Subject: Motorcycle wind chime for our gift range

Hello,

We sell garden and porch gifts, and riders' families keep asking us for something with a motorcycle on it. We'd like a wind chime that hangs below, or carries, a flat motorcycle picture in the manner of stained glass. It should read from both sides and hang level, within 3 degrees. The metal should look like copper, and we'd like something to catch the light away from the picture too. We expect to sell 20,000 a year. Other pictures will follow, so the ringing part should carry over unchanged.

It hangs from a nail or peg up to 8 mm thick, indoors or under a porch roof, in damp air, some sun and summer heat. It should hang no longer than 900 mm, be no wider than 250 mm for the gift box, and weigh no more than 350 g, because many buyers use small stick-on hooks.

We want at least three different notes, light and bright, between 2 and 3.6 kHz. It should ring in a gentle breeze of about 3 m/s.

People pull at these things. Everything from the nail down to the top of the ringing part must take a 15 N pull, and the lowest hanging end a 5 N tug. Nothing may open, stay bent or drop off.

We need a factory cost of about 7 dollars. The work will go to a maker of small metal giftware. It has few skilled bench hands, so long hand-fitting is out, and the tooling money stretches to one expensive tool for this product.

Please send us a design we can sample.

Regards,
Purchasing, garden gifts

## Design

**What pulls on what**

Everything hangs in one line, so each piece carries all that is below it. The chime will weigh about 290 g, or 2.8 N. With the 15 N pull the hook sees 17.8 N, and the pieces lower down about 16 N. The 5 N tug acts on the lowest end and runs up through whatever carries the chimes. Summer heat matters because plastics creep, so everything from the nail down to whatever carries the chimes should be metal.

**The picture goes on top**

The picture could hang at the bottom as the wind sail. It would catch more wind there, but its 134 g would hang on the striker's cord, and each new picture would change how the chime rings. On top, it hangs by one eye and carries the rest by another, so a new picture changes nothing below it.

The length divides as follows:
- hook and chain down to the panel's upper eye: 53 mm
- upper eye to lower eye: 115 mm
- lower eye to the top of the dome: 133 mm
- dome: 46 mm
- dome's rim to the bottom of the pendant: 442 mm

That makes 789 mm.

**A picture without hand soldering**

The motorcycle is 38 overlapping outlines. Bent wire, soldered joint by joint, would give the right look, but it needs the skilled hands that the maker lacks. So the one expensive tool is a zinc die that casts all the ribs and both eyes together. It is fed through the air filter's opening, near the middle. The die has overflow wells at the tyres and handlebar, where the metal arrives last; they are trimmed off with the runner.

The frame is 3 mm thick and 222 mm wide. Its ribs are 1.4 mm wide at mid-thickness, and 7° of draft narrows them to about 1 mm at both faces. The ridge that this leaves also keys the filling, which can't be pushed out either way. The ribs run right through, so both sides show the same drawing.

The cells are filled with UV-stabilised tinted epoxy in four tints. Cut glass would need a fitted piece for every cell. The plated frame is laid on tape and the epoxy poured: flush behind, crowned 0.5 mm in front. Both eyes are cast into the frame, so the metal has an unbroken path between them. They lie on one plumb line, close to the panel's balance point.

**Glass that catches the light**

Stock marbles of 25, 18 and 16 mm hang under the panel, and another 25 mm one forms the pendant. Drilled beads on a cord would cost more and would put the cord in the main pull. Instead, each marble sits undrilled in a cage of 1.4 mm spring wire that carries the pull round the glass. The cages are coiled 3% small and sprung on.

A straight link, 20 mm inside, joins the panel to the first cage. It brings the top of that marble about 18 mm below the front tyre.

**A dome that is also a spring**

A pressed canopy could carry the tubes, but it would need another sizeable tool. The dome is a coil of 1.8 mm spring wire with six free turns, soldered to a small cap above and a 2 mm wire rim below. It stretches 7.5 mm per newton (the sum of 64R³/Gd⁴ over the turns), so its load, just under 1 N with half its own weight, draws it out about 7.4 mm and the tubes bob. With 1.6 mm wire it would sag over 10 mm.

The cap is 0.5 mm DC01 steel, spun over a mandrel. Its 7.5 mm neck widens to 34 mm, and drawing that would take a row of dies. A headed pin comes up through it and ends in an eye.

**Four notes round one striker**

Mass decides the tube material. The four tubes weigh 49 g in aluminium. In steel they would weigh 142 g and take the chime to about 383 g, over the limit. They are 6063-T6, 12 mm across with a 0.8 mm wall, anodised copper colour.

A free tube rings at 71.5/L² Hz, with L in metres. Lengths of 175, 161, 156 and 149 mm give about 2.3, 2.8, 2.9 and 3.2 kHz. The cord holes lie at about 21% of the length, some 2 mm above the still point at 22.4%, so the cord damps the note little.

Each tube hangs on a V of 0.9 mm nylon cord between two of four anchors on the rim. The tube centres stand 21.2 mm from the axis, which leaves 17.9 mm between neighbours. The striker is a 22 mm steel disc, so it meets a tube before it can pass between them. It has 4.2 mm to travel to each tube.

The striker sits between two crimp beads on the centre cord, which hangs from a cross bar in the rim. It meets a tube at about 2.8° of swing. A 3 m/s wind pushes the pendant over by only about 0.3° (1.3 mN against 0.22 N). It also leans the tubes about 3.6° (7.5 mN against 0.12 N), so to catch the tube downwind the striker needs 6.4°.

A sail therefore hangs on the centre cord, between the tubes and the pendant. It is 0.4 mm aluminium sheet, 80 mm wide and 100 mm high, with a tab bent over at each end for the cord to run through, and two more crimp beads hold it. Broadside, it catches about 47 mN. With the pendant's share that leans the cord about 8° (48 mN against 0.34 N). The panel helps: broadside, it catches about 0.12 N and rocks the whole string.

**Wire work and bought parts**

Hook, long link, eye pin, anchors, rim and cross bar are drawn low-carbon wire. Cages and spiral are spring steel. All but the headed pin runs on a wire former, with tangent bends, and all of it is copper-plated. The striker is blanked, dished and pierced with simple punches. The sail is blanked, pierced and bent, and anodised with the tubes. Marbles, chain, jump rings, beads, cord and epoxy are bought.

**Order of assembly**

1. Put the pin up through the cap and turn its eye. Close the anchors round the rim. Solder cap, pin, spiral, rim, anchors and cross bar in a jig, then lacquer the dome.
2. Plate the frame, tape it, pour each tint, cure and peel.
3. Spring the cages over their marbles, and link everything from hook to dome.
4. Thread the tubes and knot their cords to the anchors, with a gauge for the drop.
5. Thread the beads, striker and sail on the centre cord, tie it to the pendant and the cross bar, then crimp. No heat for soldering comes near glass or cord.

**Check against the brief**

- Length, 900 mm: met. It is 789 mm as made and about 796 mm stretched, with a few millimetres more for the cord.
- Width, 250 mm: met, 222 mm.
- Mass, 350 g: met, about 290 g.
- Nail, 8 mm: met; the hook opens 10 mm.
- Notes: met by calculation, four between 2.3 and 3.2 kHz.
- Level within 3°: to be tested; I estimate 1.5°.
- Ringing at 3 m/s: to be tested. The sail leans the cord about 8° against the 6.4° needed, but a steady wind would hold the striker on the tube. A trial in that wind must show that gusts and the sail's turning free it; the panel's share is unproven. If the striker stays put, the sail's size or hanging must change before release.
- 15 N pull: missed as drawn, because the zinc eyes will wear and in time let the glass drop. The rest is to be tested. The hook bends at 170 MPa (17.8 N × 7.5 mm / 0.785 mm³), under its 355 MPa yield. A jump ring, taken as open at its joint, reaches about 325 MPa, so the rings are hard-drawn. The large cage sees the most, up to about 810 MPa beside the marble (16.5 N × 13.2 mm / 0.269 mm³), so it needs spring wire. The cast ribs, the hold of the eyes in them and the spread of the cages need a sample.
- 5 N tug: to be tested. The cross bar reaches 173 MPa and the spiral 146 MPa, but knots, solder and the pendant cage's hold on its marble need proof. The bar yields at about 11 N.
- Copper look, light, both sides: met.
- Damp air, sun and summer heat: not shown. The plating and lacquer thicknesses must be set and tried in damp air, and the epoxy and the nylon cords tried in sun and heat.
- Other pictures: met; only the panel changes, though each new one needs its own die.
- Cost, 7 dollars: not costed. The single casting, poured colours, formed wire and stock marbles serve it.
- Tooling and labour: one expensive die; the rest are mandrels, jigs and small punches. Not costed. Bench time isn't known either: pouring, caging, soldering and knotting must be timed on the first samples.

I accept some weak spots. Plated and lacquered steel will rust if left in the rain. The thin zinc eyes will wear, and there is no swivel to spare them. That one can't stand: worn through, an eye drops the glass on whoever is below, so before release both must become steel wire loops cast into the frame, where the ribs must widen to bury their ends; placing them slows each shot. Still to be worked out are how far the ribs can widen at the handlebar and exhaust without closing the eyes or spoiling the drawing, how deep the wire must lie to take the pull, and how the die holds it. The model doesn't have the loops yet: it still has the zinc eyes and unwidened ribs.

design.py (build123d, millimetres) builds the pieces and their assembly, and ends with product, the parts list, where each made piece names the folder of its shop programs. Its other words: bodies: what moves as one, the first standing still; joins: how the copies of a body hold; joints: a tree, each at 0 in the pose drawn; stops: copies that meet at the end of a range; cables: drawn only; order: each copy with the way it comes from, and how far; show: about six seconds of the product at work; stands: false if it is held, hung or bolted down; mounted: what a wall, door or bench holds; slack: loose by nature, but captive; in_place: wound, tied or threaded where it sits; yearly: how many are made in a year; spec: the ratings, loads, sizes and flows of such a product; turn: leaves its place by turning.

FILE: design.py
"""Wind chime: a motorcycle panel, three caged marbles, a coiled dome, four tubes, a striker, a sail and a pendant."""
from functools import cache
from math import acos, asin, atan2, copysign, cos, degrees, radians, sin, sqrt, tan

from build123d import *


# Panel: drawn flat in XY with its front toward +Z, and hung on the line x = 0
RIB = 1.4  # at the parting plane; the draft narrows it to 1 at the faces
FRAME_THICK = 3
CROWN, CROWN_R = 0.5, 0.45  # the resin stands proud of the ribs in front, with a round edge
DRAFT, CELL_CORNER = 7, 0.4  # the frame is die-cast in one piece
PANEL_EYE_WIRE = 1.5
TOP_EYE_Y, TOP_EYE_R = 114.5, 4.5  # a round eye
LOW_EYE_Y, LOW_EYE_R = -0.5, 3

# The ribs' centre lines: (the resin's tint, outline). Each cell covers those before it.
# An outline is a circle (x, y, r), or a list of corners (x, y) and (x, y, radius).
CORNER = 1.2
AIR_FILTER = (7.5, 46.5, 12.5)
CELLS = [
    ("Red", (-103, 50, 5.5)),  # tail lamp
    ("Black", [(18, 14), (26, 9.5), (38, 9.5), (43.5, 28, 5), (39.5, 32), (46, 57), (30, 88), (18, 66)]),  # down tube
    ("Grey", [(-40, 54), (5, 65), (33.5, 61, 3), (28.5, 30, 7), (14, 26), (-40, 24)]),  # cylinder
    ("Grey", [(-32, 9), (-30, 32), (-20, 36), (-8, 27, 35), (20.5, 28.5), (21.5, 23.5, 2), (29.5, 21.5, 5), (29.5, 9, 5), (10, 6)]),  # crankcase
    ("Grey", [(-40, 9), (-36, 38), (-27, 38), (-27, 7)]),  # gearbox
    ("Black", [(-29.5, 37.5), (-14, 51.5), (-6.5, 43.5), (0, 38, 6), (-0.5, 29, 5), (-18, 19, 3)]),  # side cover
    ("White", AIR_FILTER),
    ("Black", [(-104, 16), (-88, 16), (-84, 56), (-99, 48)]),  # rear skirt
    ("Black", (-63.5, 28, 32.5)),  # rear tyre
    ("White", (-64, 29.5, 24.5)),  # rear rim
    ("White", (-65.5, 31, 18.5)),  # rear hub
    ("Black", [(-49, 53), (-54.5, 46.5, 3), (-55, 44.5), (-70.5, 34.5, 4), (-77, 34.5, 3), (-77.5, 28, 3), (-61.5, 19.5), (-61, 24),
        (-70, 29), (-40, 45.5)]),  # swing arm
    ("Black", [(-109.5, 13.5), (-105, 20, 19), (-101.5, 43, 80), (-99.5, 54, 40), (-85, 74.5, 30), (-60, 75.5), (-60, 60), (-78, 59),
        (-97.5, 43, 60), (-101.5, 15.5)]),  # rear mudguard
    ("White", [(-92.5, 60), (-88, 63.5, 6), (-58, 66), (-24, 53), (-32.5, 47, 8), (-34.5, 42.5), (-41, 43.5, 5), (-59.5, 57.5, 6),
        (-89, 56, 4)]),  # strut
    ("Black", [(-58, 26.5), (-29, 11, 12), (-2, 10.5, 30), (8, 8, 30), (26.5, 9), (26, 3.5), (10.5, 2.5), (6.5, -3.5), (1.5, 3), (-34, 3.5),
        (-39.5, 7), (-55.5, 6, 1.5), (-55.5, 10.5, 1.5), (-47, 11.5), (-49, 14), (-58, 18.5, 2)]),  # exhaust
    ("Black", [(-58, 80), (-66, 74.5, 5.5), (-64, 66.5, 11), (-38, 48, 25), (-10, 55, 80), (18, 63), (0, 69), (-19, 68), (-50, 75)]),  # seat
    ("Black", [(-62.5, 79, 1.5), (-51, 83.5, 25), (-26, 76), (-26, 63.5), (-50, 66, 40)]),  # pillion
    ("Black", [(-21, 63.5), (-20, 71.5), (3, 90), (2.5, 95), (8.5, 98.5), (11, 96.5), (19, 100, 9), (27, 96, 12), (33, 82), (10, 66),
        (-11, 63)]),  # tank shell
    ("Black", [(-16, 62.5, 3.5), (-15, 71, 9), (12, 90.5, 19), (24, 90.5, 11), (31, 81, 16), (30, 66, 6), (25, 62.5, 9)]),  # tank
    ("Black", [(-27, 66), (-33.5, 71.5, 1.5), (-29, 76), (-24.5, 94), (-14, 97), (-8, 96, 2), (-7, 88, 4), (-12.5, 85.5, 7), (-18.5, 71, 30),
        (-19, 64), (-25, 64)]),  # cable
    ("Black", [(-25, 90.5), (-24, 97), (-22, 101.5), (-12, 93), (-18, 87.5)]),  # lever
    ("White", [(-28.5, 62), (-27, 76, 45), (-21, 89.5, 35), (-11, 99), (-12.5, 89, 6), (-18, 83, 30), (-22.5, 72, 45), (-23.5, 64.5),
        (-25.5, 62)]),  # riser
    ("White", [(-14, 95), (-17, 99, 15), (-19, 116, 18), (-17, 123, 3), (-9, 120, 10), (-6, 111, 15), (-7, 104), (4, 113.5, 20),
        (28, 106.5, 25), (35, 107.5), (35, 110), (30, 116, 15), (29, 124, 10), (31.5, 128.5), (43, 117), (49, 98), (46.5, 92.5),
        (41, 99.5, 13), (28, 100, 50), (8, 106, 25), (-6, 100, 15), (-9, 94.5)]),  # handlebar
    ("White", (47.5, 96.5, 3.5)),  # lamp stem
    ("Black", [(36.5, 113.5), (55, 126), (62.5, 112.5), (52, 103.5, 75), (44, 99)]),  # grip
    ("Black", [(58, 48), (45.5, 36, 20), (45.5, 18, 65), (48.5, 7), (60, 7)]),  # front skirt
    ("Black", (80.5, 22, 32)),  # front tyre
    ("White", (78.5, 21.5, 22.5)),  # front rim
    ("White", (78.5, 21.5, 16.5)),  # front hub
    ("White", [(59, 39), (55, 32, 3.5), (57, 28, 2), (63, 31.5), (70, 37), (75.5, 43), (72, 46, 5.5), (65, 44)]),  # caliper
    ("White", [(58, 78), (68, 77.5), (78, 57.5), (68, 52), (61, 60), (59.5, 67)]),  # far fork
    ("White", [(59, 69), (69.5, 64, 7), (67, 53, 8), (59, 51), (55.5, 61)]),  # horn
    ("Black", [(60, 51), (79, 58.5, 50), (97, 57, 17), (104, 50.5, 3), (98, 44.5, 8), (76, 51.5, 30), (63, 46)]),  # front mudguard
    ("White", [(27.5, 93.5), (36.5, 98, 3), (43, 84), (50, 75.5), (66, 44, 80), (75, 28, 20), (85.5, 23, 5), (83.5, 14.5, 4.5), (70, 17, 19),
        (57, 41, 80), (50.5, 55.5), (45.5, 55.5), (31, 79, 80)]),  # fork
    ("Black", [(52, 94.5), (60, 107.5), (70, 100), (71, 75.5), (57, 76.5), (53, 85)]),  # headlamp shell
    ("White", [(60, 108, 6), (70, 110, 7), (78, 97, 40), (79, 80, 8), (70, 75, 6), (61, 84, 20), (59, 97, 50)]),  # headlamp
    ("Black", [(48, 95), (39, 89, 12), (39, 75.5, 7), (53, 74.5)]),  # lamp shell
    ("White", [(44, 95, 4.5), (53, 95.5, 7), (59, 85, 15), (57.5, 75.5, 5.5), (50, 74, 5), (44, 84, 20)]),  # lamp
]

# Wire work: radii are to the wire's centre line
PLAY = 0.03
HOOK_WIRE, HOOK_R, HOOK_NECK, HOOK_BILL = 2, 7.5, 15, 3  # opens 10 mm, for a nail or screw eye
HOOK_EYE_R, HOOK_EYE_WRAP = 2.5, 293  # closed round the chain
LINK_WIRE, LINK_R, LINK_PITCH, LINKS = 1.2, 2.7, 7, 3
RING_INSIDE, LONG_LINK_INSIDE = 5.6, 20
WIRE, EYE_R = 1.4, 2.1
CAGE_EYE_R, CAGE_EYE_WRAP = 2 * WIRE, 298  # the tightest eye that spring wire takes
PENDANT_EYE_WRAP = 309  # closed right up, so that the cord can't slip out
LARGE, CLEAR, SMALL = 25, 18, 16  # marbles
CAGE_ARCS = 20
CAGE_GRIP = 0.03  # each cage is coiled so much smaller than its marble, and springs onto it
CAGE_WRAP = {LARGE: 570, CLEAR: 480, SMALL: 460}
PENDANT_WRAP = [(115, -40), (165, -20), (225, -35), (290, -40), (305, 40), (180, 75), (130, 50)]  # bearing, latitude

# Dome: drops are measured down from the cap's top
CAP_R, CAP_HIGH, NECK_R, NECK_HIGH, CAP_BEND, NECK_BLEND = 17, 13.5, 3.75, 6, 2, 4
CAP_SHEET, CAP_HOLE = 0.5, 1.5
PIN_SHANK = 1.7
PIN_HEAD_D, PIN_HEAD_HIGH = 3, 1
SPIRAL_WIRE = 1.8  # the drops are as coiled; the load below adds 7.4 mm, which a stouter wire keeps small
RIM_WIRE, RIM_R, RIM_DROP = 2, 28, 46
SPIRAL_TOP_R = 16
SPIRAL_TURNS = [(20.5, 15.5), (24, 20), (26.5, 25.5), (RIM_R, 31), (RIM_R, 37)]  # radius, drop
LANDING, LAP = 24, 62  # degrees: past an anchor the spiral drops onto the rim, and is soldered over the rim's joint
BAR_WIRE, BAR_BEND = 1.6, 2.4
BAR_EYE_PITCH = 1.7  # a closed turn holds the centre cord in the middle
BAR_LAP = 8  # each end is soldered along the inside of the rim
ANCHOR_BEARING = 61
ANCHOR_SPLAY = 30  # figures of eight, closed round the rim and soldered against sliding
ANCHOR_WRAP_R, ANCHOR_WRAP = (RIM_WIRE + WIRE) / 2 + PLAY, 290

# Tubes, striker, sail and pendant
TUBE_D = 12
TUBE_WALL, CORD_HOLE, HOLE_DEBURR, END_DEBURR, CORD_D = 0.8, 2, 2.8, 11, 0.9
NODE = 0.21  # the cord lies close to the still point of the first mode
TUBES = {"A": (175, 1, 35), "B": (161, 0, 24), "C": (156, 2, 35), "D": (149, 3, 24)}  # length, quarter of the rim, top's drop under the rim
STRIKER_DROP, PENDANT_DROP = 90, 430  # under the rim
STRIKER_D, STRIKER_SHEET, STRIKER_DISH, STRIKER_FLAT, STRIKER_BEND, STRIKER_HOLE = 22, 1, 2, 5, 12, 1.5
SAIL_DROP, SAIL_WIDE, SAIL_HIGH, SAIL_SHEET = 307, 80, 104, 0.4  # its middle under the rim; the height is over the tabs
SAIL_TAB, SAIL_BEND, SAIL_NECK, SAIL_CORNER = 8, 1.5, 2, 10
BEAD_D, KNOT_D, LOOP_R = 4, 2.6, 1.7
CORD_TAIL = (9, 0, -3)  # the tube cord's end, where it is knotted off
STRIKE = 2.75  # degrees of swing at which the striker meets a tube


# Panel

@cache
def rib_edge(index, side):
    """A cell's area up to the inner (-1) or outer (+1) edge of its rib."""
    outline, grow = CELLS[index][1], side * RIB / 2
    with BuildSketch() as area:
        if isinstance(outline, tuple):
            with Locations(outline[:2]):
                Circle(outline[2] + grow)
        else:
            points = [Vector(corner[:2]) for corner in outline]
            ways = [(b - a).normalized() for a, b in zip(points, points[1:] + points[:1])]
            turns = [ways[k - 1].get_signed_angle(way, Vector(0, 0, 1)) for k, way in enumerate(ways)]
            hand, arcs = copysign(1, sum(turns)), []
            with BuildLine():
                for k, turn in enumerate(turns):
                    radius, way = (*outline[k], CORNER)[2], ways[k - 1]
                    start = points[k] - way * radius * tan(radians(abs(turn) / 2)) + way.cross(Vector(0, 0, hand)) * grow
                    arcs.append(JernArc(start, way, radius + grow * copysign(1, turn * hand), turn))
                for k, arc in enumerate(arcs):
                    Line(arcs[k - 1] @ 1, arc @ 0)
            make_face()
    return area.face()


def rounded(area):
    """The faces of an area, with every inside and outside corner rounded."""
    def eased(wire, r):
        return wire.offset_2d(r).offset_2d(-2 * r).offset_2d(r)
    return [Face(eased(f.outer_wire(), CELL_CORNER), [eased(w, -CELL_CORNER) for w in f.inner_wires()]) for f in area.faces()]


def drafted(face, height, angle):
    """A face drawn up or down from the parting plane; a positive angle narrows it."""
    with BuildPart() as half:
        extrude(face, height, dir=(0, 0, 1))
        draft(half.faces().filter_by(lambda f: abs(f.normal_at().Z) < 0.5), Plane((0, 0, 0), z_dir=(0, 0, height)), angle)
    return half.part


@cache
def cells(tint):
    """The openings between the ribs that take one tint, at the parting plane."""
    return [face for k, cell in enumerate(CELLS) if cell[0] == tint
            for face in rounded(rib_edge(k, -1) - [rib_edge(j, 1) for j in range(k + 1, len(CELLS))])]


@cache
def make_frame():
    outline = rounded(Sketch() + [rib_edge(k, 1) for k in range(len(CELLS))])[0]
    ribs = (outline - [face for tint in dict(CELLS) for face in cells(tint)]).face()
    with BuildPart() as frame:
        add([drafted(ribs, side * FRAME_THICK / 2, DRAFT) for side in (1, -1)])
        for y, r in ((TOP_EYE_Y, TOP_EYE_R), (LOW_EYE_Y, LOW_EYE_R)):
            with BuildSketch(Plane.YZ):
                with Locations(Pos(y + r, 0) * Rot(0, 0, 90)):
                    Circle(PANEL_EYE_WIRE / 2)
            revolve(axis=Axis((0, y, 0), (0, 0, 1)))
    return frame.part


def cell_fill(cell):
    """Epoxy, poured with the frame on tape: flush behind, crowned in front, bonded to the ribs and keyed by their ridge."""
    halves = [drafted(cell, side * FRAME_THICK / 2, -DRAFT) for side in (1, -1)]
    with BuildPart() as resin:
        add(halves)
        extrude(resin.faces().sort_by(Axis.Z)[-1], CROWN)
        fillet(resin.faces().sort_by(Axis.Z)[-1].edges(), CROWN_R)
    return resin.part


def make_fill(tint):
    return Part([cell_fill(cell).solid() for cell in cells(tint)])


# Wire paths

def flat_path(start, heading, steps):
    """A wire in the XZ plane. A step is a length, or (radius, angle) with a positive angle to the left."""
    at, way = Vector(start), Vector(1, 0).rotate(Axis.Z, heading)
    with BuildLine() as path:
        for step in steps:
            last = JernArc(at, way, *step) if isinstance(step, tuple) else Line(at, at + way * step)
            at, way = last @ 1, last % 1
    return path.wire().rotate(Axis.X, 90)


def coiled_path(at, way, points):
    """Tangent arcs through points in space."""
    with BuildLine() as path:
        for point in points:
            last = TangentArc(at, point, tangent=way)
            at, way = last @ 1, last % 1
    return path.wire()


def eye(r):
    """The two bends of an eye that is centred on its shank, r x sqrt(3) beyond the shank's end."""
    gap = degrees(acos((5 - (1 + (WIRE + 3 * PLAY) / r) ** 2) / 4))
    return [(r, -60), (r, 360 - gap)]


def hook_path():
    """A closed eye, and plumb above it a bow whose bill points straight down."""
    neck = 90 + degrees(atan2(HOOK_EYE_R + HOOK_R, HOOK_NECK))
    start = neck - HOOK_EYE_WRAP
    return flat_path(Vector(0, -HOOK_EYE_R).rotate(Axis.Z, start), start, [(HOOK_EYE_R, HOOK_EYE_WRAP), HOOK_NECK, (HOOK_R, -neck - 90), HOOK_BILL])


def long_link_path():
    shank = LONG_LINK_INSIDE + WIRE - 2 * EYE_R * (1 + sqrt(3))
    half = flat_path((0, 0), 90, [shank / 2, *eye(EYE_R)])
    return Wire([*half.edges(), *half.rotate(Axis.Y, 180).edges()])


def eye_pin_path():
    return flat_path((0, -CAP_SHEET), 90, [CAP_SHEET + PIN_SHANK, *eye(EYE_R)])


def on_marble(d, bearing, latitude):
    """A point of a cage's wire, lying on the glass."""
    return Vector((d + WIRE) / 2 + PLAY, 0, 0).rotate(Axis.Y, -latitude).rotate(Axis.Z, bearing)


def wrap_path(d, places, eye_wrap=CAGE_EYE_WRAP):
    """An eye on top of a marble, and from there round the glass."""
    top = on_marble(d, 0, 90)
    top_eye = flat_path((0, top.Z), 180, [(CAGE_EYE_R, -eye_wrap)])
    coil = coiled_path(top, (1, 0, 0), [on_marble(d, *place) for place in places])
    return top_eye, coil


def cage_path(d):
    """A helix of even pitch from pole to pole, with an eye at each."""
    latitudes = [90 - 180 * (k + 1) / CAGE_ARCS for k in range(CAGE_ARCS)]
    top_eye, coil = wrap_path(d, [(CAGE_WRAP[d] * (1 - sin(radians(a))) / 2, a) for a in latitudes])
    pole, way = coil @ 1, coil % 1
    down = (way * way.Z - Vector(0, 0, 1)).normalized()
    tip = pole + (way * sin(radians(CAGE_EYE_WRAP)) + down * (1 - cos(radians(CAGE_EYE_WRAP)))) * CAGE_EYE_R
    return top_eye + coil + coiled_path(pole, way, [tip])


def pendant_cage_path():
    top_eye, coil = wrap_path(LARGE, PENDANT_WRAP, PENDANT_EYE_WRAP)
    return top_eye + coil


def spiral_path():
    """Half turns, the first on the cap's cone; the last ends over an anchor, and from there the wire lands on the rim."""
    slope = atan2(CAP_HIGH - NECK_HIGH, CAP_R - NECK_R)
    on_cap = (SPIRAL_TOP_R, CAP_HIGH - (CAP_R - SPIRAL_TOP_R) * tan(slope) - (SPIRAL_WIRE / 2 + PLAY) / cos(slope))
    on_rim, step = RIM_DROP - (RIM_WIRE + SPIRAL_WIRE) / 2 - PLAY, WIRE + 5 * PLAY
    turns = [Vector(turn) for turn in (on_cap, *SPIRAL_TURNS, (RIM_R, on_rim - step))]
    halves = [turns[0], *(p for a, b in zip(turns, turns[1:]) for p in (a, (a + b) / 2)), turns[-1]]
    points = [Vector(p.X * (-1) ** k, 0, -p.Y) for k, p in enumerate(halves)]
    landing = [Vector(-RIM_R, 0, up - on_rim).rotate(Axis.Z, -turn) for turn, up in ((LANDING / 2, step / 2), (LANDING, 0), (LANDING + LAP, 0))]
    return coiled_path(points[0], (0, -1, 0), points[1:] + landing)


def rim_path():
    return flat_path((RIM_R, 0), 90, [(RIM_R, 359.8)]).rotate(Axis.X, -90)


def anchor_path():
    """A full turn for the cord round the origin, and above it the wrap round the rim."""
    cord_eye = coiled_path((0, WIRE + 3 * PLAY, EYE_R), (-1, 0, 0), [(0, 0, -EYE_R), (0, 0, EYE_R)])
    return cord_eye + flat_path((0, EYE_R), 180, [(ANCHOR_WRAP_R, -ANCHOR_WRAP)])


def cross_bar_path():
    """A closed eye hanging in the middle, and at each end a turn onto the rim."""
    lap_r, aside = RIM_R - (RIM_WIRE + BAR_WIRE) / 2 - PLAY, BAR_EYE_PITCH / 2
    lean = asin((aside + BAR_BEND) / (lap_r - BAR_BEND))
    loop = coiled_path((0, -aside, 0), (1, 0, 0), [(0, 0, -2 * BAR_BEND), (0, aside, 0)])
    leg = flat_path((0, aside), 0, [(aside + BAR_BEND) / tan(lean), (BAR_BEND, 90 + degrees(lean)), (lap_r, degrees(BAR_LAP / lap_r))])
    return Wire([*loop.edges(), *(edge for side in (0, 180) for edge in leg.rotate(Axis.X, -90).rotate(Axis.Z, side).edges())])


# Wire pieces

def bent(path, d):
    with BuildPart() as wire:
        with BuildSketch(Plane(path @ 0, z_dir=path % 0)):
            Circle(d / 2)
        sweep(path=path)
    return wire.part


def make_hook():
    return bent(hook_path(), HOOK_WIRE)


def make_long_link():
    return bent(long_link_path(), WIRE)


def make_large_cage():
    return bent(cage_path(LARGE), WIRE)


def make_middle_cage():
    return bent(cage_path(CLEAR), WIRE)


def make_small_cage():
    return bent(cage_path(SMALL), WIRE)


def make_pendant_cage():
    return bent(pendant_cage_path(), WIRE)


def head_pin(path):
    """Goes up through the cap while it is straight; its head bears inside the neck."""
    with BuildPart() as pin:
        add(bent(path, WIRE))
        with BuildSketch(Plane.XY.offset(-CAP_SHEET)):
            Circle(PIN_HEAD_D / 2)
        extrude(amount=-PIN_HEAD_HIGH)
    return pin.part


def make_eye_pin():
    return head_pin(eye_pin_path())


def make_spiral():
    return bent(spiral_path(), SPIRAL_WIRE)


def make_rim():
    return bent(rim_path(), RIM_WIRE)


def make_anchor():
    return bent(anchor_path(), WIRE)


def make_cross_bar():
    return bent(cross_bar_path(), BAR_WIRE)


# Pressings and tubes

def cap_line():
    with BuildLine() as line:
        FilletPolyline((0, 0), (NECK_R, 0), (NECK_R, -NECK_HIGH), (CAP_R, -CAP_HIGH), radius=[CAP_BEND, NECK_BLEND])
    return line.wire()


def striker_line():
    with BuildLine() as line:
        FilletPolyline((0, 0), (STRIKER_FLAT, 0), (STRIKER_D / 2, -STRIKER_DISH), radius=STRIKER_BEND)
    return line.wire()


def run_out(line, length):
    return line + Line(line @ 1, line @ 1 + (line % 1) * length)


def pressing(line, sheet, hole):
    """A round shell under its outer line, trimmed at the line's end and pierced in the middle."""
    untrimmed = run_out(line, sheet)
    with BuildPart() as shell:
        with BuildSketch(Plane.XZ):
            with BuildLine():
                add(untrimmed)
                offset(amount=sheet, side=Side.RIGHT)
            make_face()
        revolve(axis=Axis.Z)
        Cylinder((line @ 1).X, 4 * line.length, mode=Mode.INTERSECT)
        Hole(hole / 2)
    return shell.part


def make_cap():
    return pressing(cap_line(), CAP_SHEET, CAP_HOLE)


def make_striker():
    return pressing(striker_line(), STRIKER_SHEET, STRIKER_HOLE)


def make_sail():
    """A flat sheet beside the centre cord, with a tab bent over at each end for the cord to run through."""
    with BuildPart() as sail:
        with BuildSketch(Plane.XZ):
            RectangleRounded(SAIL_TAB, SAIL_HIGH, SAIL_BEND)
            RectangleRounded(SAIL_TAB - 2 * SAIL_SHEET, SAIL_HIGH - 2 * SAIL_SHEET, SAIL_BEND - SAIL_SHEET, mode=Mode.SUBTRACT)
            with Locations((-SAIL_TAB / 2, 0)):
                Rectangle(2 * SAIL_BEND, 2 * SAIL_HIGH, mode=Mode.SUBTRACT)
        extrude(amount=SAIL_TAB / 2, both=True)
        fillet(sail.edges().filter_by(Axis.Z).group_by(Axis.X)[0], SAIL_BEND)
        with BuildSketch(Plane.YZ.offset(SAIL_TAB / 2 - SAIL_SHEET)):
            RectangleRounded(SAIL_WIDE, SAIL_HIGH - 2 * SAIL_NECK, SAIL_CORNER)
        extrude(amount=SAIL_SHEET)
        Hole(STRIKER_HOLE / 2)
    return sail.part


def hole_drop(name):
    return round(NODE * TUBES[name][0])


def tube(name):
    with BuildPart() as chime:
        with BuildSketch():
            Circle(TUBE_D / 2)
            Circle(TUBE_D / 2 - TUBE_WALL, mode=Mode.SUBTRACT)
        extrude(amount=-TUBES[name][0])
        bore = chime.edges().filter_by(GeomType.CIRCLE).group_by(SortBy.RADIUS)[0]
        chamfer(bore, END_DEBURR / 2 - bore[0].radius)
        with Locations([Pos(0, 0, -hole_drop(name)) * Rot(side * 90, 0, 0) * Pos(0, 0, TUBE_D / 2) for side in (1, -1)]):
            CounterSinkHole(CORD_HOLE / 2, HOLE_DEBURR / 2, TUBE_D / 4, 90)
    return chime.part


def make_tube_a():
    return tube("A")


def make_tube_b():
    return tube("B")


def make_tube_c():
    return tube("C")


def make_tube_d():
    return tube("D")

# Bought pieces

def make_chain():
    side = LINK_PITCH + PLAY + LINK_WIRE - 2 * LINK_R
    link = bent(flat_path((LINK_R, (LINK_PITCH - side) / 2), 90, [side, (LINK_R, 180), side, (LINK_R, 180)]), LINK_WIRE)
    with BuildPart() as chain:
        with Locations([Pos(0, 0, k * LINK_PITCH) * Rot(0, 0, 90 * (k + 1)) for k in range(LINKS)]):
            add(link)
    return chain.part


def make_jump_ring():
    with BuildPart() as ring:
        Torus((RING_INSIDE + LINK_WIRE) / 2, LINK_WIRE / 2, rotation=(90, 0, 0))
    return ring.part


def make_marble(d):
    with BuildPart() as marble:
        Sphere(d / 2)
    return marble.part


def make_bead():
    with BuildPart() as bead:
        Sphere(BEAD_D / 2)
        Hole(CORD_D / 2)
    return bead.part


def make_knot():
    """Two turns of the tube cord round an anchor."""
    with BuildPart() as knot:
        Torus(WIRE / 2 + CORD_D + PLAY, CORD_D, rotation=(0, 90, 0))
    return knot.part


def make_centre_cord():
    """Hangs from the cross bar's eye at z = 0, with a loop and a knot at each end."""
    top = (BAR_WIRE + CORD_D) / 2 + PLAY - LOOP_R
    low = PENDANT_Z + cage_half(LARGE) - CORD_D / 2 + LOOP_R - BAR_EYE_Z
    knot = LOOP_R + KNOT_D / 3
    with BuildPart() as line:
        for z, bearing in ((top, ANCHOR_BEARING), (low, PENDANT_TURN)):
            with Locations(Pos(0, 0, z) * Rot(0, 0, bearing) * Rot(0, 90, 0) * Rot(0, 0, 90)):
                Torus(LOOP_R, CORD_D / 2)
        with Locations((0, 0, top - knot), (0, 0, low + knot)):
            Sphere(KNOT_D / 2)
        with BuildSketch(Plane.XY.offset(top - knot)):
            Circle(CORD_D / 2)
        extrude(amount=low - top + 2 * knot)
    return line.part


# Heights, from the pendant up: each eye bears on the inside of the next

def cage_half(d):
    return on_marble(d, 0, 90).Z + 2 * CAGE_EYE_R - WIRE / 2 - PLAY


PENDANT_Z = LARGE / 2
RIM_Z = PENDANT_Z + PENDANT_DROP
CAP_Z = RIM_Z + RIM_DROP

SMALL_Z = CAP_Z + PIN_SHANK + EYE_R * (1 + sqrt(3)) - WIRE / 2 + cage_half(SMALL)
CLEAR_Z = SMALL_Z + cage_half(SMALL) + RING_INSIDE + cage_half(CLEAR)
LARGE_Z = CLEAR_Z + cage_half(CLEAR) + RING_INSIDE + cage_half(LARGE)
LONG_LINK_Z = LARGE_Z + cage_half(LARGE) + LONG_LINK_INSIDE / 2
PANEL_Z = LONG_LINK_Z + LONG_LINK_INSIDE / 2 + LOW_EYE_R - PANEL_EYE_WIRE / 2 - LOW_EYE_Y
CHAIN_Z = PANEL_Z + TOP_EYE_Y + TOP_EYE_R - PANEL_EYE_WIRE / 2
HOOK_Z = CHAIN_Z + LINKS * LINK_PITCH + HOOK_EYE_R - HOOK_WIRE / 2
STRIKER_Z = RIM_Z - STRIKER_DROP
BEAD_SEAT = sqrt(BEAD_D ** 2 - STRIKER_HOLE ** 2) / 2
SAIL_Z = RIM_Z - SAIL_DROP
BEADS = [STRIKER_Z + BEAD_SEAT, STRIKER_Z - STRIKER_SHEET - BEAD_SEAT,
         SAIL_Z + SAIL_HIGH / 2 + BEAD_SEAT, SAIL_Z - SAIL_HIGH / 2 - BEAD_SEAT]
BAR_EYE_Z = RIM_Z - 2 * BAR_BEND

# Bearings of the cages' top eyes
LARGE_TURN, CLEAR_TURN, SMALL_TURN, PENDANT_TURN = 150, 210, 150, 210

# The anchors hang under the rim, and each tube midway between two of them
ANCHOR_OFF = ANCHOR_WRAP_R + EYE_R
ANCHOR_R = RIM_R + ANCHOR_OFF * sin(radians(ANCHOR_SPLAY))
ANCHOR_Z = RIM_Z - ANCHOR_OFF * cos(radians(ANCHOR_SPLAY))
TUBE_R = ANCHOR_R * cos(radians(45))


def tube_place(name):
    _, quarter, drop = TUBES[name]
    return Rot(0, 0, ANCHOR_BEARING + 45 + 90 * quarter) * Pos(TUBE_R, 0, RIM_Z - drop)


def tube_cord(name):
    """From one anchor, through both holes of the tube, to the next anchor."""
    place, body, hole_z = tube_place(name), f"tube {name}", -hole_drop(name)
    knot_z = ANCHOR_Z - EYE_R - place.position.Z
    knot, bend, hole = ([(place * Pos(0, side * y, z)).position for side in (-1, 1)]
                        for y, z in ((TUBE_R, knot_z), (TUBE_D / 2 + CORD_D, hole_z + CORD_HOLE), (TUBE_D / 2 - TUBE_WALL, hole_z)))
    down, across, up = bend[0] - knot[0], hole[1] - hole[0], knot[1] - bend[1]
    stops = [("dome", knot[0], down), (body, bend[0], down), (body, hole[0], across),
             (body, hole[1], across), (body, bend[1], up), ("dome", knot[1], up)]
    return {"d": CORD_D, "finish": "black nylon", "through": [[on, list(at), list(way.normalized())] for on, at, way in stops]}


def cord_tail():
    knot = Vector(-ANCHOR_R, 0, ANCHOR_Z - EYE_R - CORD_D).rotate(Axis.Z, ANCHOR_BEARING)
    way = Vector(CORD_TAIL)
    return {"d": CORD_D, "finish": "black nylon", "through": [["dome", list(at), list(way.normalized())] for at in (knot, knot + way)]}


def tube_joint(name):
    place = tube_place(name)
    return {"name": f"tube {name}", "type": "hinge", "on": "dome", "moves": f"tube {name}", "slack": True,
            "at": [place.position.X, place.position.Y, ANCHOR_Z - EYE_R], "axis": list(-place.y_axis.direction)}


if __name__ == "__main__":
    panel = Pos(0, 0, PANEL_Z) * Rot(90, 0, 0)
    ring, anchor, knot, bead, large_marble = make_jump_ring(), make_anchor(), make_knot(), make_bead(), make_marble(LARGE)
    assembly = Compound(children=[
        Pos(0, 0, HOOK_Z) * make_hook(),  # Hook-1
        Pos(0, 0, CHAIN_Z) * make_chain(),  # Chain-1
        panel * make_frame(),  # Frame-1
        panel * make_fill("Black"),  # Black fill-1
        panel * make_fill("White"),  # White fill-1
        panel * make_fill("Grey"),  # Grey fill-1
        panel * make_fill("Red"),  # Red fill-1
        Pos(0, 0, LONG_LINK_Z) * Rot(0, 0, 90) * make_long_link(),  # Long link-1
        Pos(0, 0, LARGE_Z) * large_marble,  # Large marble-1
        Pos(0, 0, LARGE_Z) * Rot(0, 0, LARGE_TURN) * make_large_cage(),  # Large cage-1
        Pos(0, 0, LARGE_Z - cage_half(LARGE) - RING_INSIDE / 2) * Rot(0, 0, CLEAR_TURN + 90) * ring,  # Jump ring-1
        Pos(0, 0, CLEAR_Z) * make_marble(CLEAR),  # Clear marble-1
        Pos(0, 0, CLEAR_Z) * Rot(0, 0, CLEAR_TURN) * make_middle_cage(),  # Middle cage-1
        Pos(0, 0, CLEAR_Z - cage_half(CLEAR) - RING_INSIDE / 2) * Rot(0, 0, SMALL_TURN + 90) * ring,  # Jump ring-2
        Pos(0, 0, SMALL_Z) * make_marble(SMALL),  # Small marble-1
        Pos(0, 0, SMALL_Z) * Rot(0, 0, SMALL_TURN) * make_small_cage(),  # Small cage-1
        Pos(0, 0, CAP_Z) * make_eye_pin(),  # Eye pin-1
        Pos(0, 0, CAP_Z) * make_cap(),  # Cap-1
        Pos(0, 0, CAP_Z) * Rot(0, 0, ANCHOR_BEARING) * make_spiral(),  # Spiral-1
        Pos(0, 0, RIM_Z) * Rot(0, 0, ANCHOR_BEARING + 180 - LANDING - LAP / 2) * make_rim(),  # Rim-1
        Pos(0, 0, RIM_Z) * Rot(0, 0, ANCHOR_BEARING) * make_cross_bar(),  # Cross bar-1
        *[Rot(0, 0, ANCHOR_BEARING + 90 * k) * Pos(ANCHOR_R, 0, ANCHOR_Z) * Rot(0, -ANCHOR_SPLAY, 0) * anchor for k in range(len(TUBES))],  # Anchor
        *[Rot(0, 0, ANCHOR_BEARING + 90 * k) * Pos(ANCHOR_R, 0, ANCHOR_Z - EYE_R) * knot for k in range(len(TUBES))],  # Cord knot
        tube_place("A") * make_tube_a(),  # Tube A-1
        tube_place("B") * make_tube_b(),  # Tube B-1
        tube_place("C") * make_tube_c(),  # Tube C-1
        tube_place("D") * make_tube_d(),  # Tube D-1
        Pos(0, 0, BAR_EYE_Z) * make_centre_cord(),  # Centre cord-1
        Pos(0, 0, STRIKER_Z) * make_striker(),  # Striker-1
        Pos(0, 0, SAIL_Z) * Rot(0, 0, -90) * make_sail(),  # Sail-1
        *[Pos(0, 0, z) * bead for z in BEADS],  # Crimp bead
        Pos(0, 0, PENDANT_Z) * large_marble,  # Large marble-2
        Pos(0, 0, PENDANT_Z) * Rot(0, 0, PENDANT_TURN) * make_pendant_cage(),  # Pendant cage-1
    ])

TINTS = {"Black": "#1c2434 plastic", "White": "#cfd1e2 plastic", "Grey": "#8794a8 plastic", "Red": "#c81e32 plastic"}
WIRES = ["Hook", "Long link", "Eye pin", "Rim", "Cross bar", "Anchor"]
COILS = ["Large cage", "Middle cage", "Small cage", "Pendant cage", "Spiral"]
MADE = {
    "Frame": ("zinc", "copper"),
    **dict.fromkeys(WIRES, ("structural steel S355", "copper")),  # drawn low-carbon wire
    **dict.fromkeys(COILS, ("spring steel", "copper")),
    **dict.fromkeys(["Cap", "Striker"], ("steel DC01", "copper")),
    "Sail": ("aluminium", "#b4523f anodised aluminium"),  # half-hard sheet
    **{f"Tube {name}": ("aluminium 6063-T6", "#b4523f anodised aluminium") for name in TUBES},
}
FILLS = [f"{tint} fill-1" for tint in TINTS]
ANCHORS, KNOTS = ([f"{name}-{k + 1}" for k in range(len(TUBES))] for name in ("Anchor", "Cord knot"))
STRING = ["Frame-1", "Long link-1", "Large cage-1", "Jump ring-1", "Middle cage-1", "Jump ring-2", "Small cage-1"]
UP, DOWN = [0, 0, 1], [0, 0, -1]

product = {
    "name": "Motorcycle wind chime",
    "yearly": 20000,
    "pieces": {
        **{name: {"folder": name.lower().replace(" ", "_"), "material": material, "finish": finish} for name, (material, finish) in MADE.items()},
        # The resin is bought as a liquid, dispensed into the plated frame and cured cold: it takes no tool
        **{f"{tint} fill": {"bought": f"two-part epoxy casting resin, UV-stabilised, tinted {tint.lower()}", "material": "epoxy resin", "finish": finish}
           for tint, finish in TINTS.items()},
        "Chain": {"bought": "oval link chain 1.2 x 9.4 x 6.6, hard-drawn steel, copper-plated and lacquered", "material": "steel", "finish": "copper"},
        "Jump ring": {"bought": "jump ring 1.2 x 8, hard-drawn steel, copper-plated and lacquered", "material": "steel", "finish": "copper"},
        "Crimp bead": {"bought": "crimp bead 4 mm, copper-plated", "material": "brass", "finish": "copper"},
        "Centre cord": {"bought": "braided nylon cord 0.9 mm, black", "material": "nylon cord", "finish": "black nylon"},
        "Cord knot": {"bought": "knot of braided nylon cord 0.9 mm, black", "material": "nylon cord", "finish": "black nylon"},
        "Large marble": {"bought": "glass marble 25 mm, dark lustre", "material": "glass", "finish": "#0c2236 glass", "grams": 20},
        "Clear marble": {"bought": "glass marble 18 mm, clear", "material": "glass", "finish": "clear", "grams": 7.6},
        "Small marble": {"bought": "glass marble 16 mm, dark lustre", "material": "glass", "finish": "#0c2236 glass", "grams": 5.4},
    },
    # Every link swings in the next, the spiral bobs and the cords bend; here each group moves as one
    "bodies": {
        "chain": ["Hook-1", "Chain-1"],
        "panel": [*STRING, *FILLS, "Large marble-1", "Clear marble-1", "Small marble-1"],
        "dome": ["Eye pin-1", "Cap-1", "Spiral-1", "Rim-1", "Cross bar-1", *ANCHORS, *KNOTS],
        **{f"tube {name}": [f"Tube {name}-1"] for name in TUBES},
        "clapper": ["Centre cord-1", "Striker-1", "Sail-1", *(f"Crimp bead-{k + 1}" for k in range(len(BEADS))), "Pendant cage-1", "Large marble-2"],
    },
    "joins": [
        ["Hook-1", "Chain-1", "linked"],
        *[[upper, lower, "linked"] for upper, lower in zip(STRING, STRING[1:])],
        *[[fill, "Frame-1", "glue"] for fill in FILLS],  # the epoxy bonds to the ribs as it cures
        # The plated pieces of the dome are soft-soldered in a jig, and lacquered as one
        ["Eye pin-1", "Cap-1", "solder"], ["Spiral-1", "Cap-1", "solder"],
        *[[wire, "Rim-1", "solder"] for wire in ("Spiral-1", "Cross bar-1", *ANCHORS)],
        *[[knot, anchor, "tie"] for knot, anchor in zip(KNOTS, ANCHORS)],
        *[[f"Crimp bead-{k + 1}", "Centre cord-1", "crimp"] for k in range(len(BEADS))], ["Centre cord-1", "Pendant cage-1", "tie"],
    ],
    "joints": [
        # The turn and the sway are shared among all the links; here each lies in one
        {"name": "turn", "type": "hinge", "on": "chain", "moves": "panel", "at": [0, 0, CHAIN_Z], "axis": UP, "slack": True},
        {"name": "sway", "type": "hinge", "on": "panel", "moves": "dome", "at": [0, 0, SMALL_Z - cage_half(SMALL) - WIRE / 2],
         "axis": [0, 1, 0], "slack": True},
        # The tubes swing every way on their cords; here each turns about the line through its two anchors
        *[tube_joint(name) for name in TUBES],
        # The striker's range ends where it first meets a tube; it may push the tube on, and its cord twists freely
        {"name": "swing", "type": "ball", "on": "dome", "moves": "clapper", "at": [0, 0, BAR_EYE_Z], "axis": UP,
         "range": {"tilt": [-STRIKE, STRIKE], "lean": [-STRIKE, STRIKE], "turn": [-10, 10]}, "slack": True},
    ],
    "stops": [{"joint": f"swing.{way}", "at": side * STRIKE, "between": ["Striker-1", f"Tube {name}-1"]}
              for way, side, name in (("tilt", 1, "A"), ("tilt", -1, "D"), ("lean", 1, "C"), ("lean", -1, "B"))],
    "cables": [*(tube_cord(name) for name in TUBES), cord_tail()],
    "order": [
        {"put": ["Cap-1"]},
        {"put": ["Eye pin-1"], "from": DOWN, "travel": 35},
        {"put": ["Spiral-1"], "from": UP, "travel": 70},
        {"group": "hoop", "steps": [{"put": ["Rim-1"]}, {"put": ANCHORS, "in_place": "opened"}, {"put": ["Cross bar-1"], "from": DOWN, "travel": 20}]},
        {"put": ["@hoop"], "from": DOWN, "travel": 20},
        # Each cage is spread at its middle and sprung over its marble; the pin's eye is opened for the lowest
        {"put": ["Small marble-1"], "from": UP, "travel": 20},
        {"put": ["Small cage-1"], "in_place": "opened"},
        {"put": ["Jump ring-2"], "in_place": "opened"},
        {"put": ["Clear marble-1"], "from": UP, "travel": 20},
        {"put": ["Middle cage-1"], "in_place": "opened"},
        {"put": ["Jump ring-1"], "in_place": "opened"},
        {"put": ["Large marble-1"], "from": UP, "travel": 20},
        {"put": ["Large cage-1"], "in_place": "opened"},
        {"group": "panel", "steps": [{"put": ["Frame-1"]}, {"put": FILLS, "in_place": "poured"}]},
        {"put": ["@panel"], "from": UP, "travel": 30},
        {"put": ["Hook-1"], "from": UP, "travel": 20},
        *[{"put": [link], "in_place": "opened"} for link in ("Long link-1", "Chain-1")],
        {"put": [f"Tube {name}-1" for name in TUBES], "from": DOWN, "travel": 40},
        {"put": KNOTS, "in_place": "tied"},
        *[{"put": [piece], "from": DOWN, "travel": 130} for piece in ("Crimp bead-1", "Striker-1", "Crimp bead-2", "Crimp bead-3", "Sail-1", "Crimp bead-4")],
        {"group": "pendant", "steps": [{"put": ["Large marble-2"]}, {"put": ["Pendant cage-1"], "in_place": "opened"}]},
        {"put": ["@pendant"], "from": DOWN, "travel": 30},
        {"put": ["Centre cord-1"], "in_place": "tied"},  # threaded through beads, striker and sail before it is tied and the beads are crimped
    ],
    "show": [
        {"move": {"swing.tilt": STRIKE, "turn": 15, "sway": 2}, "seconds": 0.8},
        {"move": {"swing.tilt": -STRIKE, "tube A": 5, "turn": 30, "sway": -2}, "seconds": 1},
        {"move": {"swing.tilt": 0, "swing.lean": STRIKE, "tube A": 0, "tube D": 5, "turn": 10, "sway": 2}, "seconds": 1},
        {"move": {"swing.lean": -STRIKE, "tube D": 0, "tube C": 5, "turn": -20, "sway": -1}, "seconds": 1},
        {"move": {"swing.lean": 0, "tube C": 0, "tube B": 5, "turn": -30, "sway": 1}, "seconds": 1},
        {"move": {"tube B": 0, "turn": 0, "sway": 0}, "seconds": 1.2},
    ],
    "stands": False,
    "mounted": ["Hook-1"],
    "spec": {"size": [222, None, 787], "grams": 290,
             "loads": [{"on": "Cap-1", "newtons": 15, "way": DOWN}, {"on": "Pendant cage-1", "newtons": 5, "way": DOWN}]},
}
product["pieces"]["Eye pin"]["set"] = True
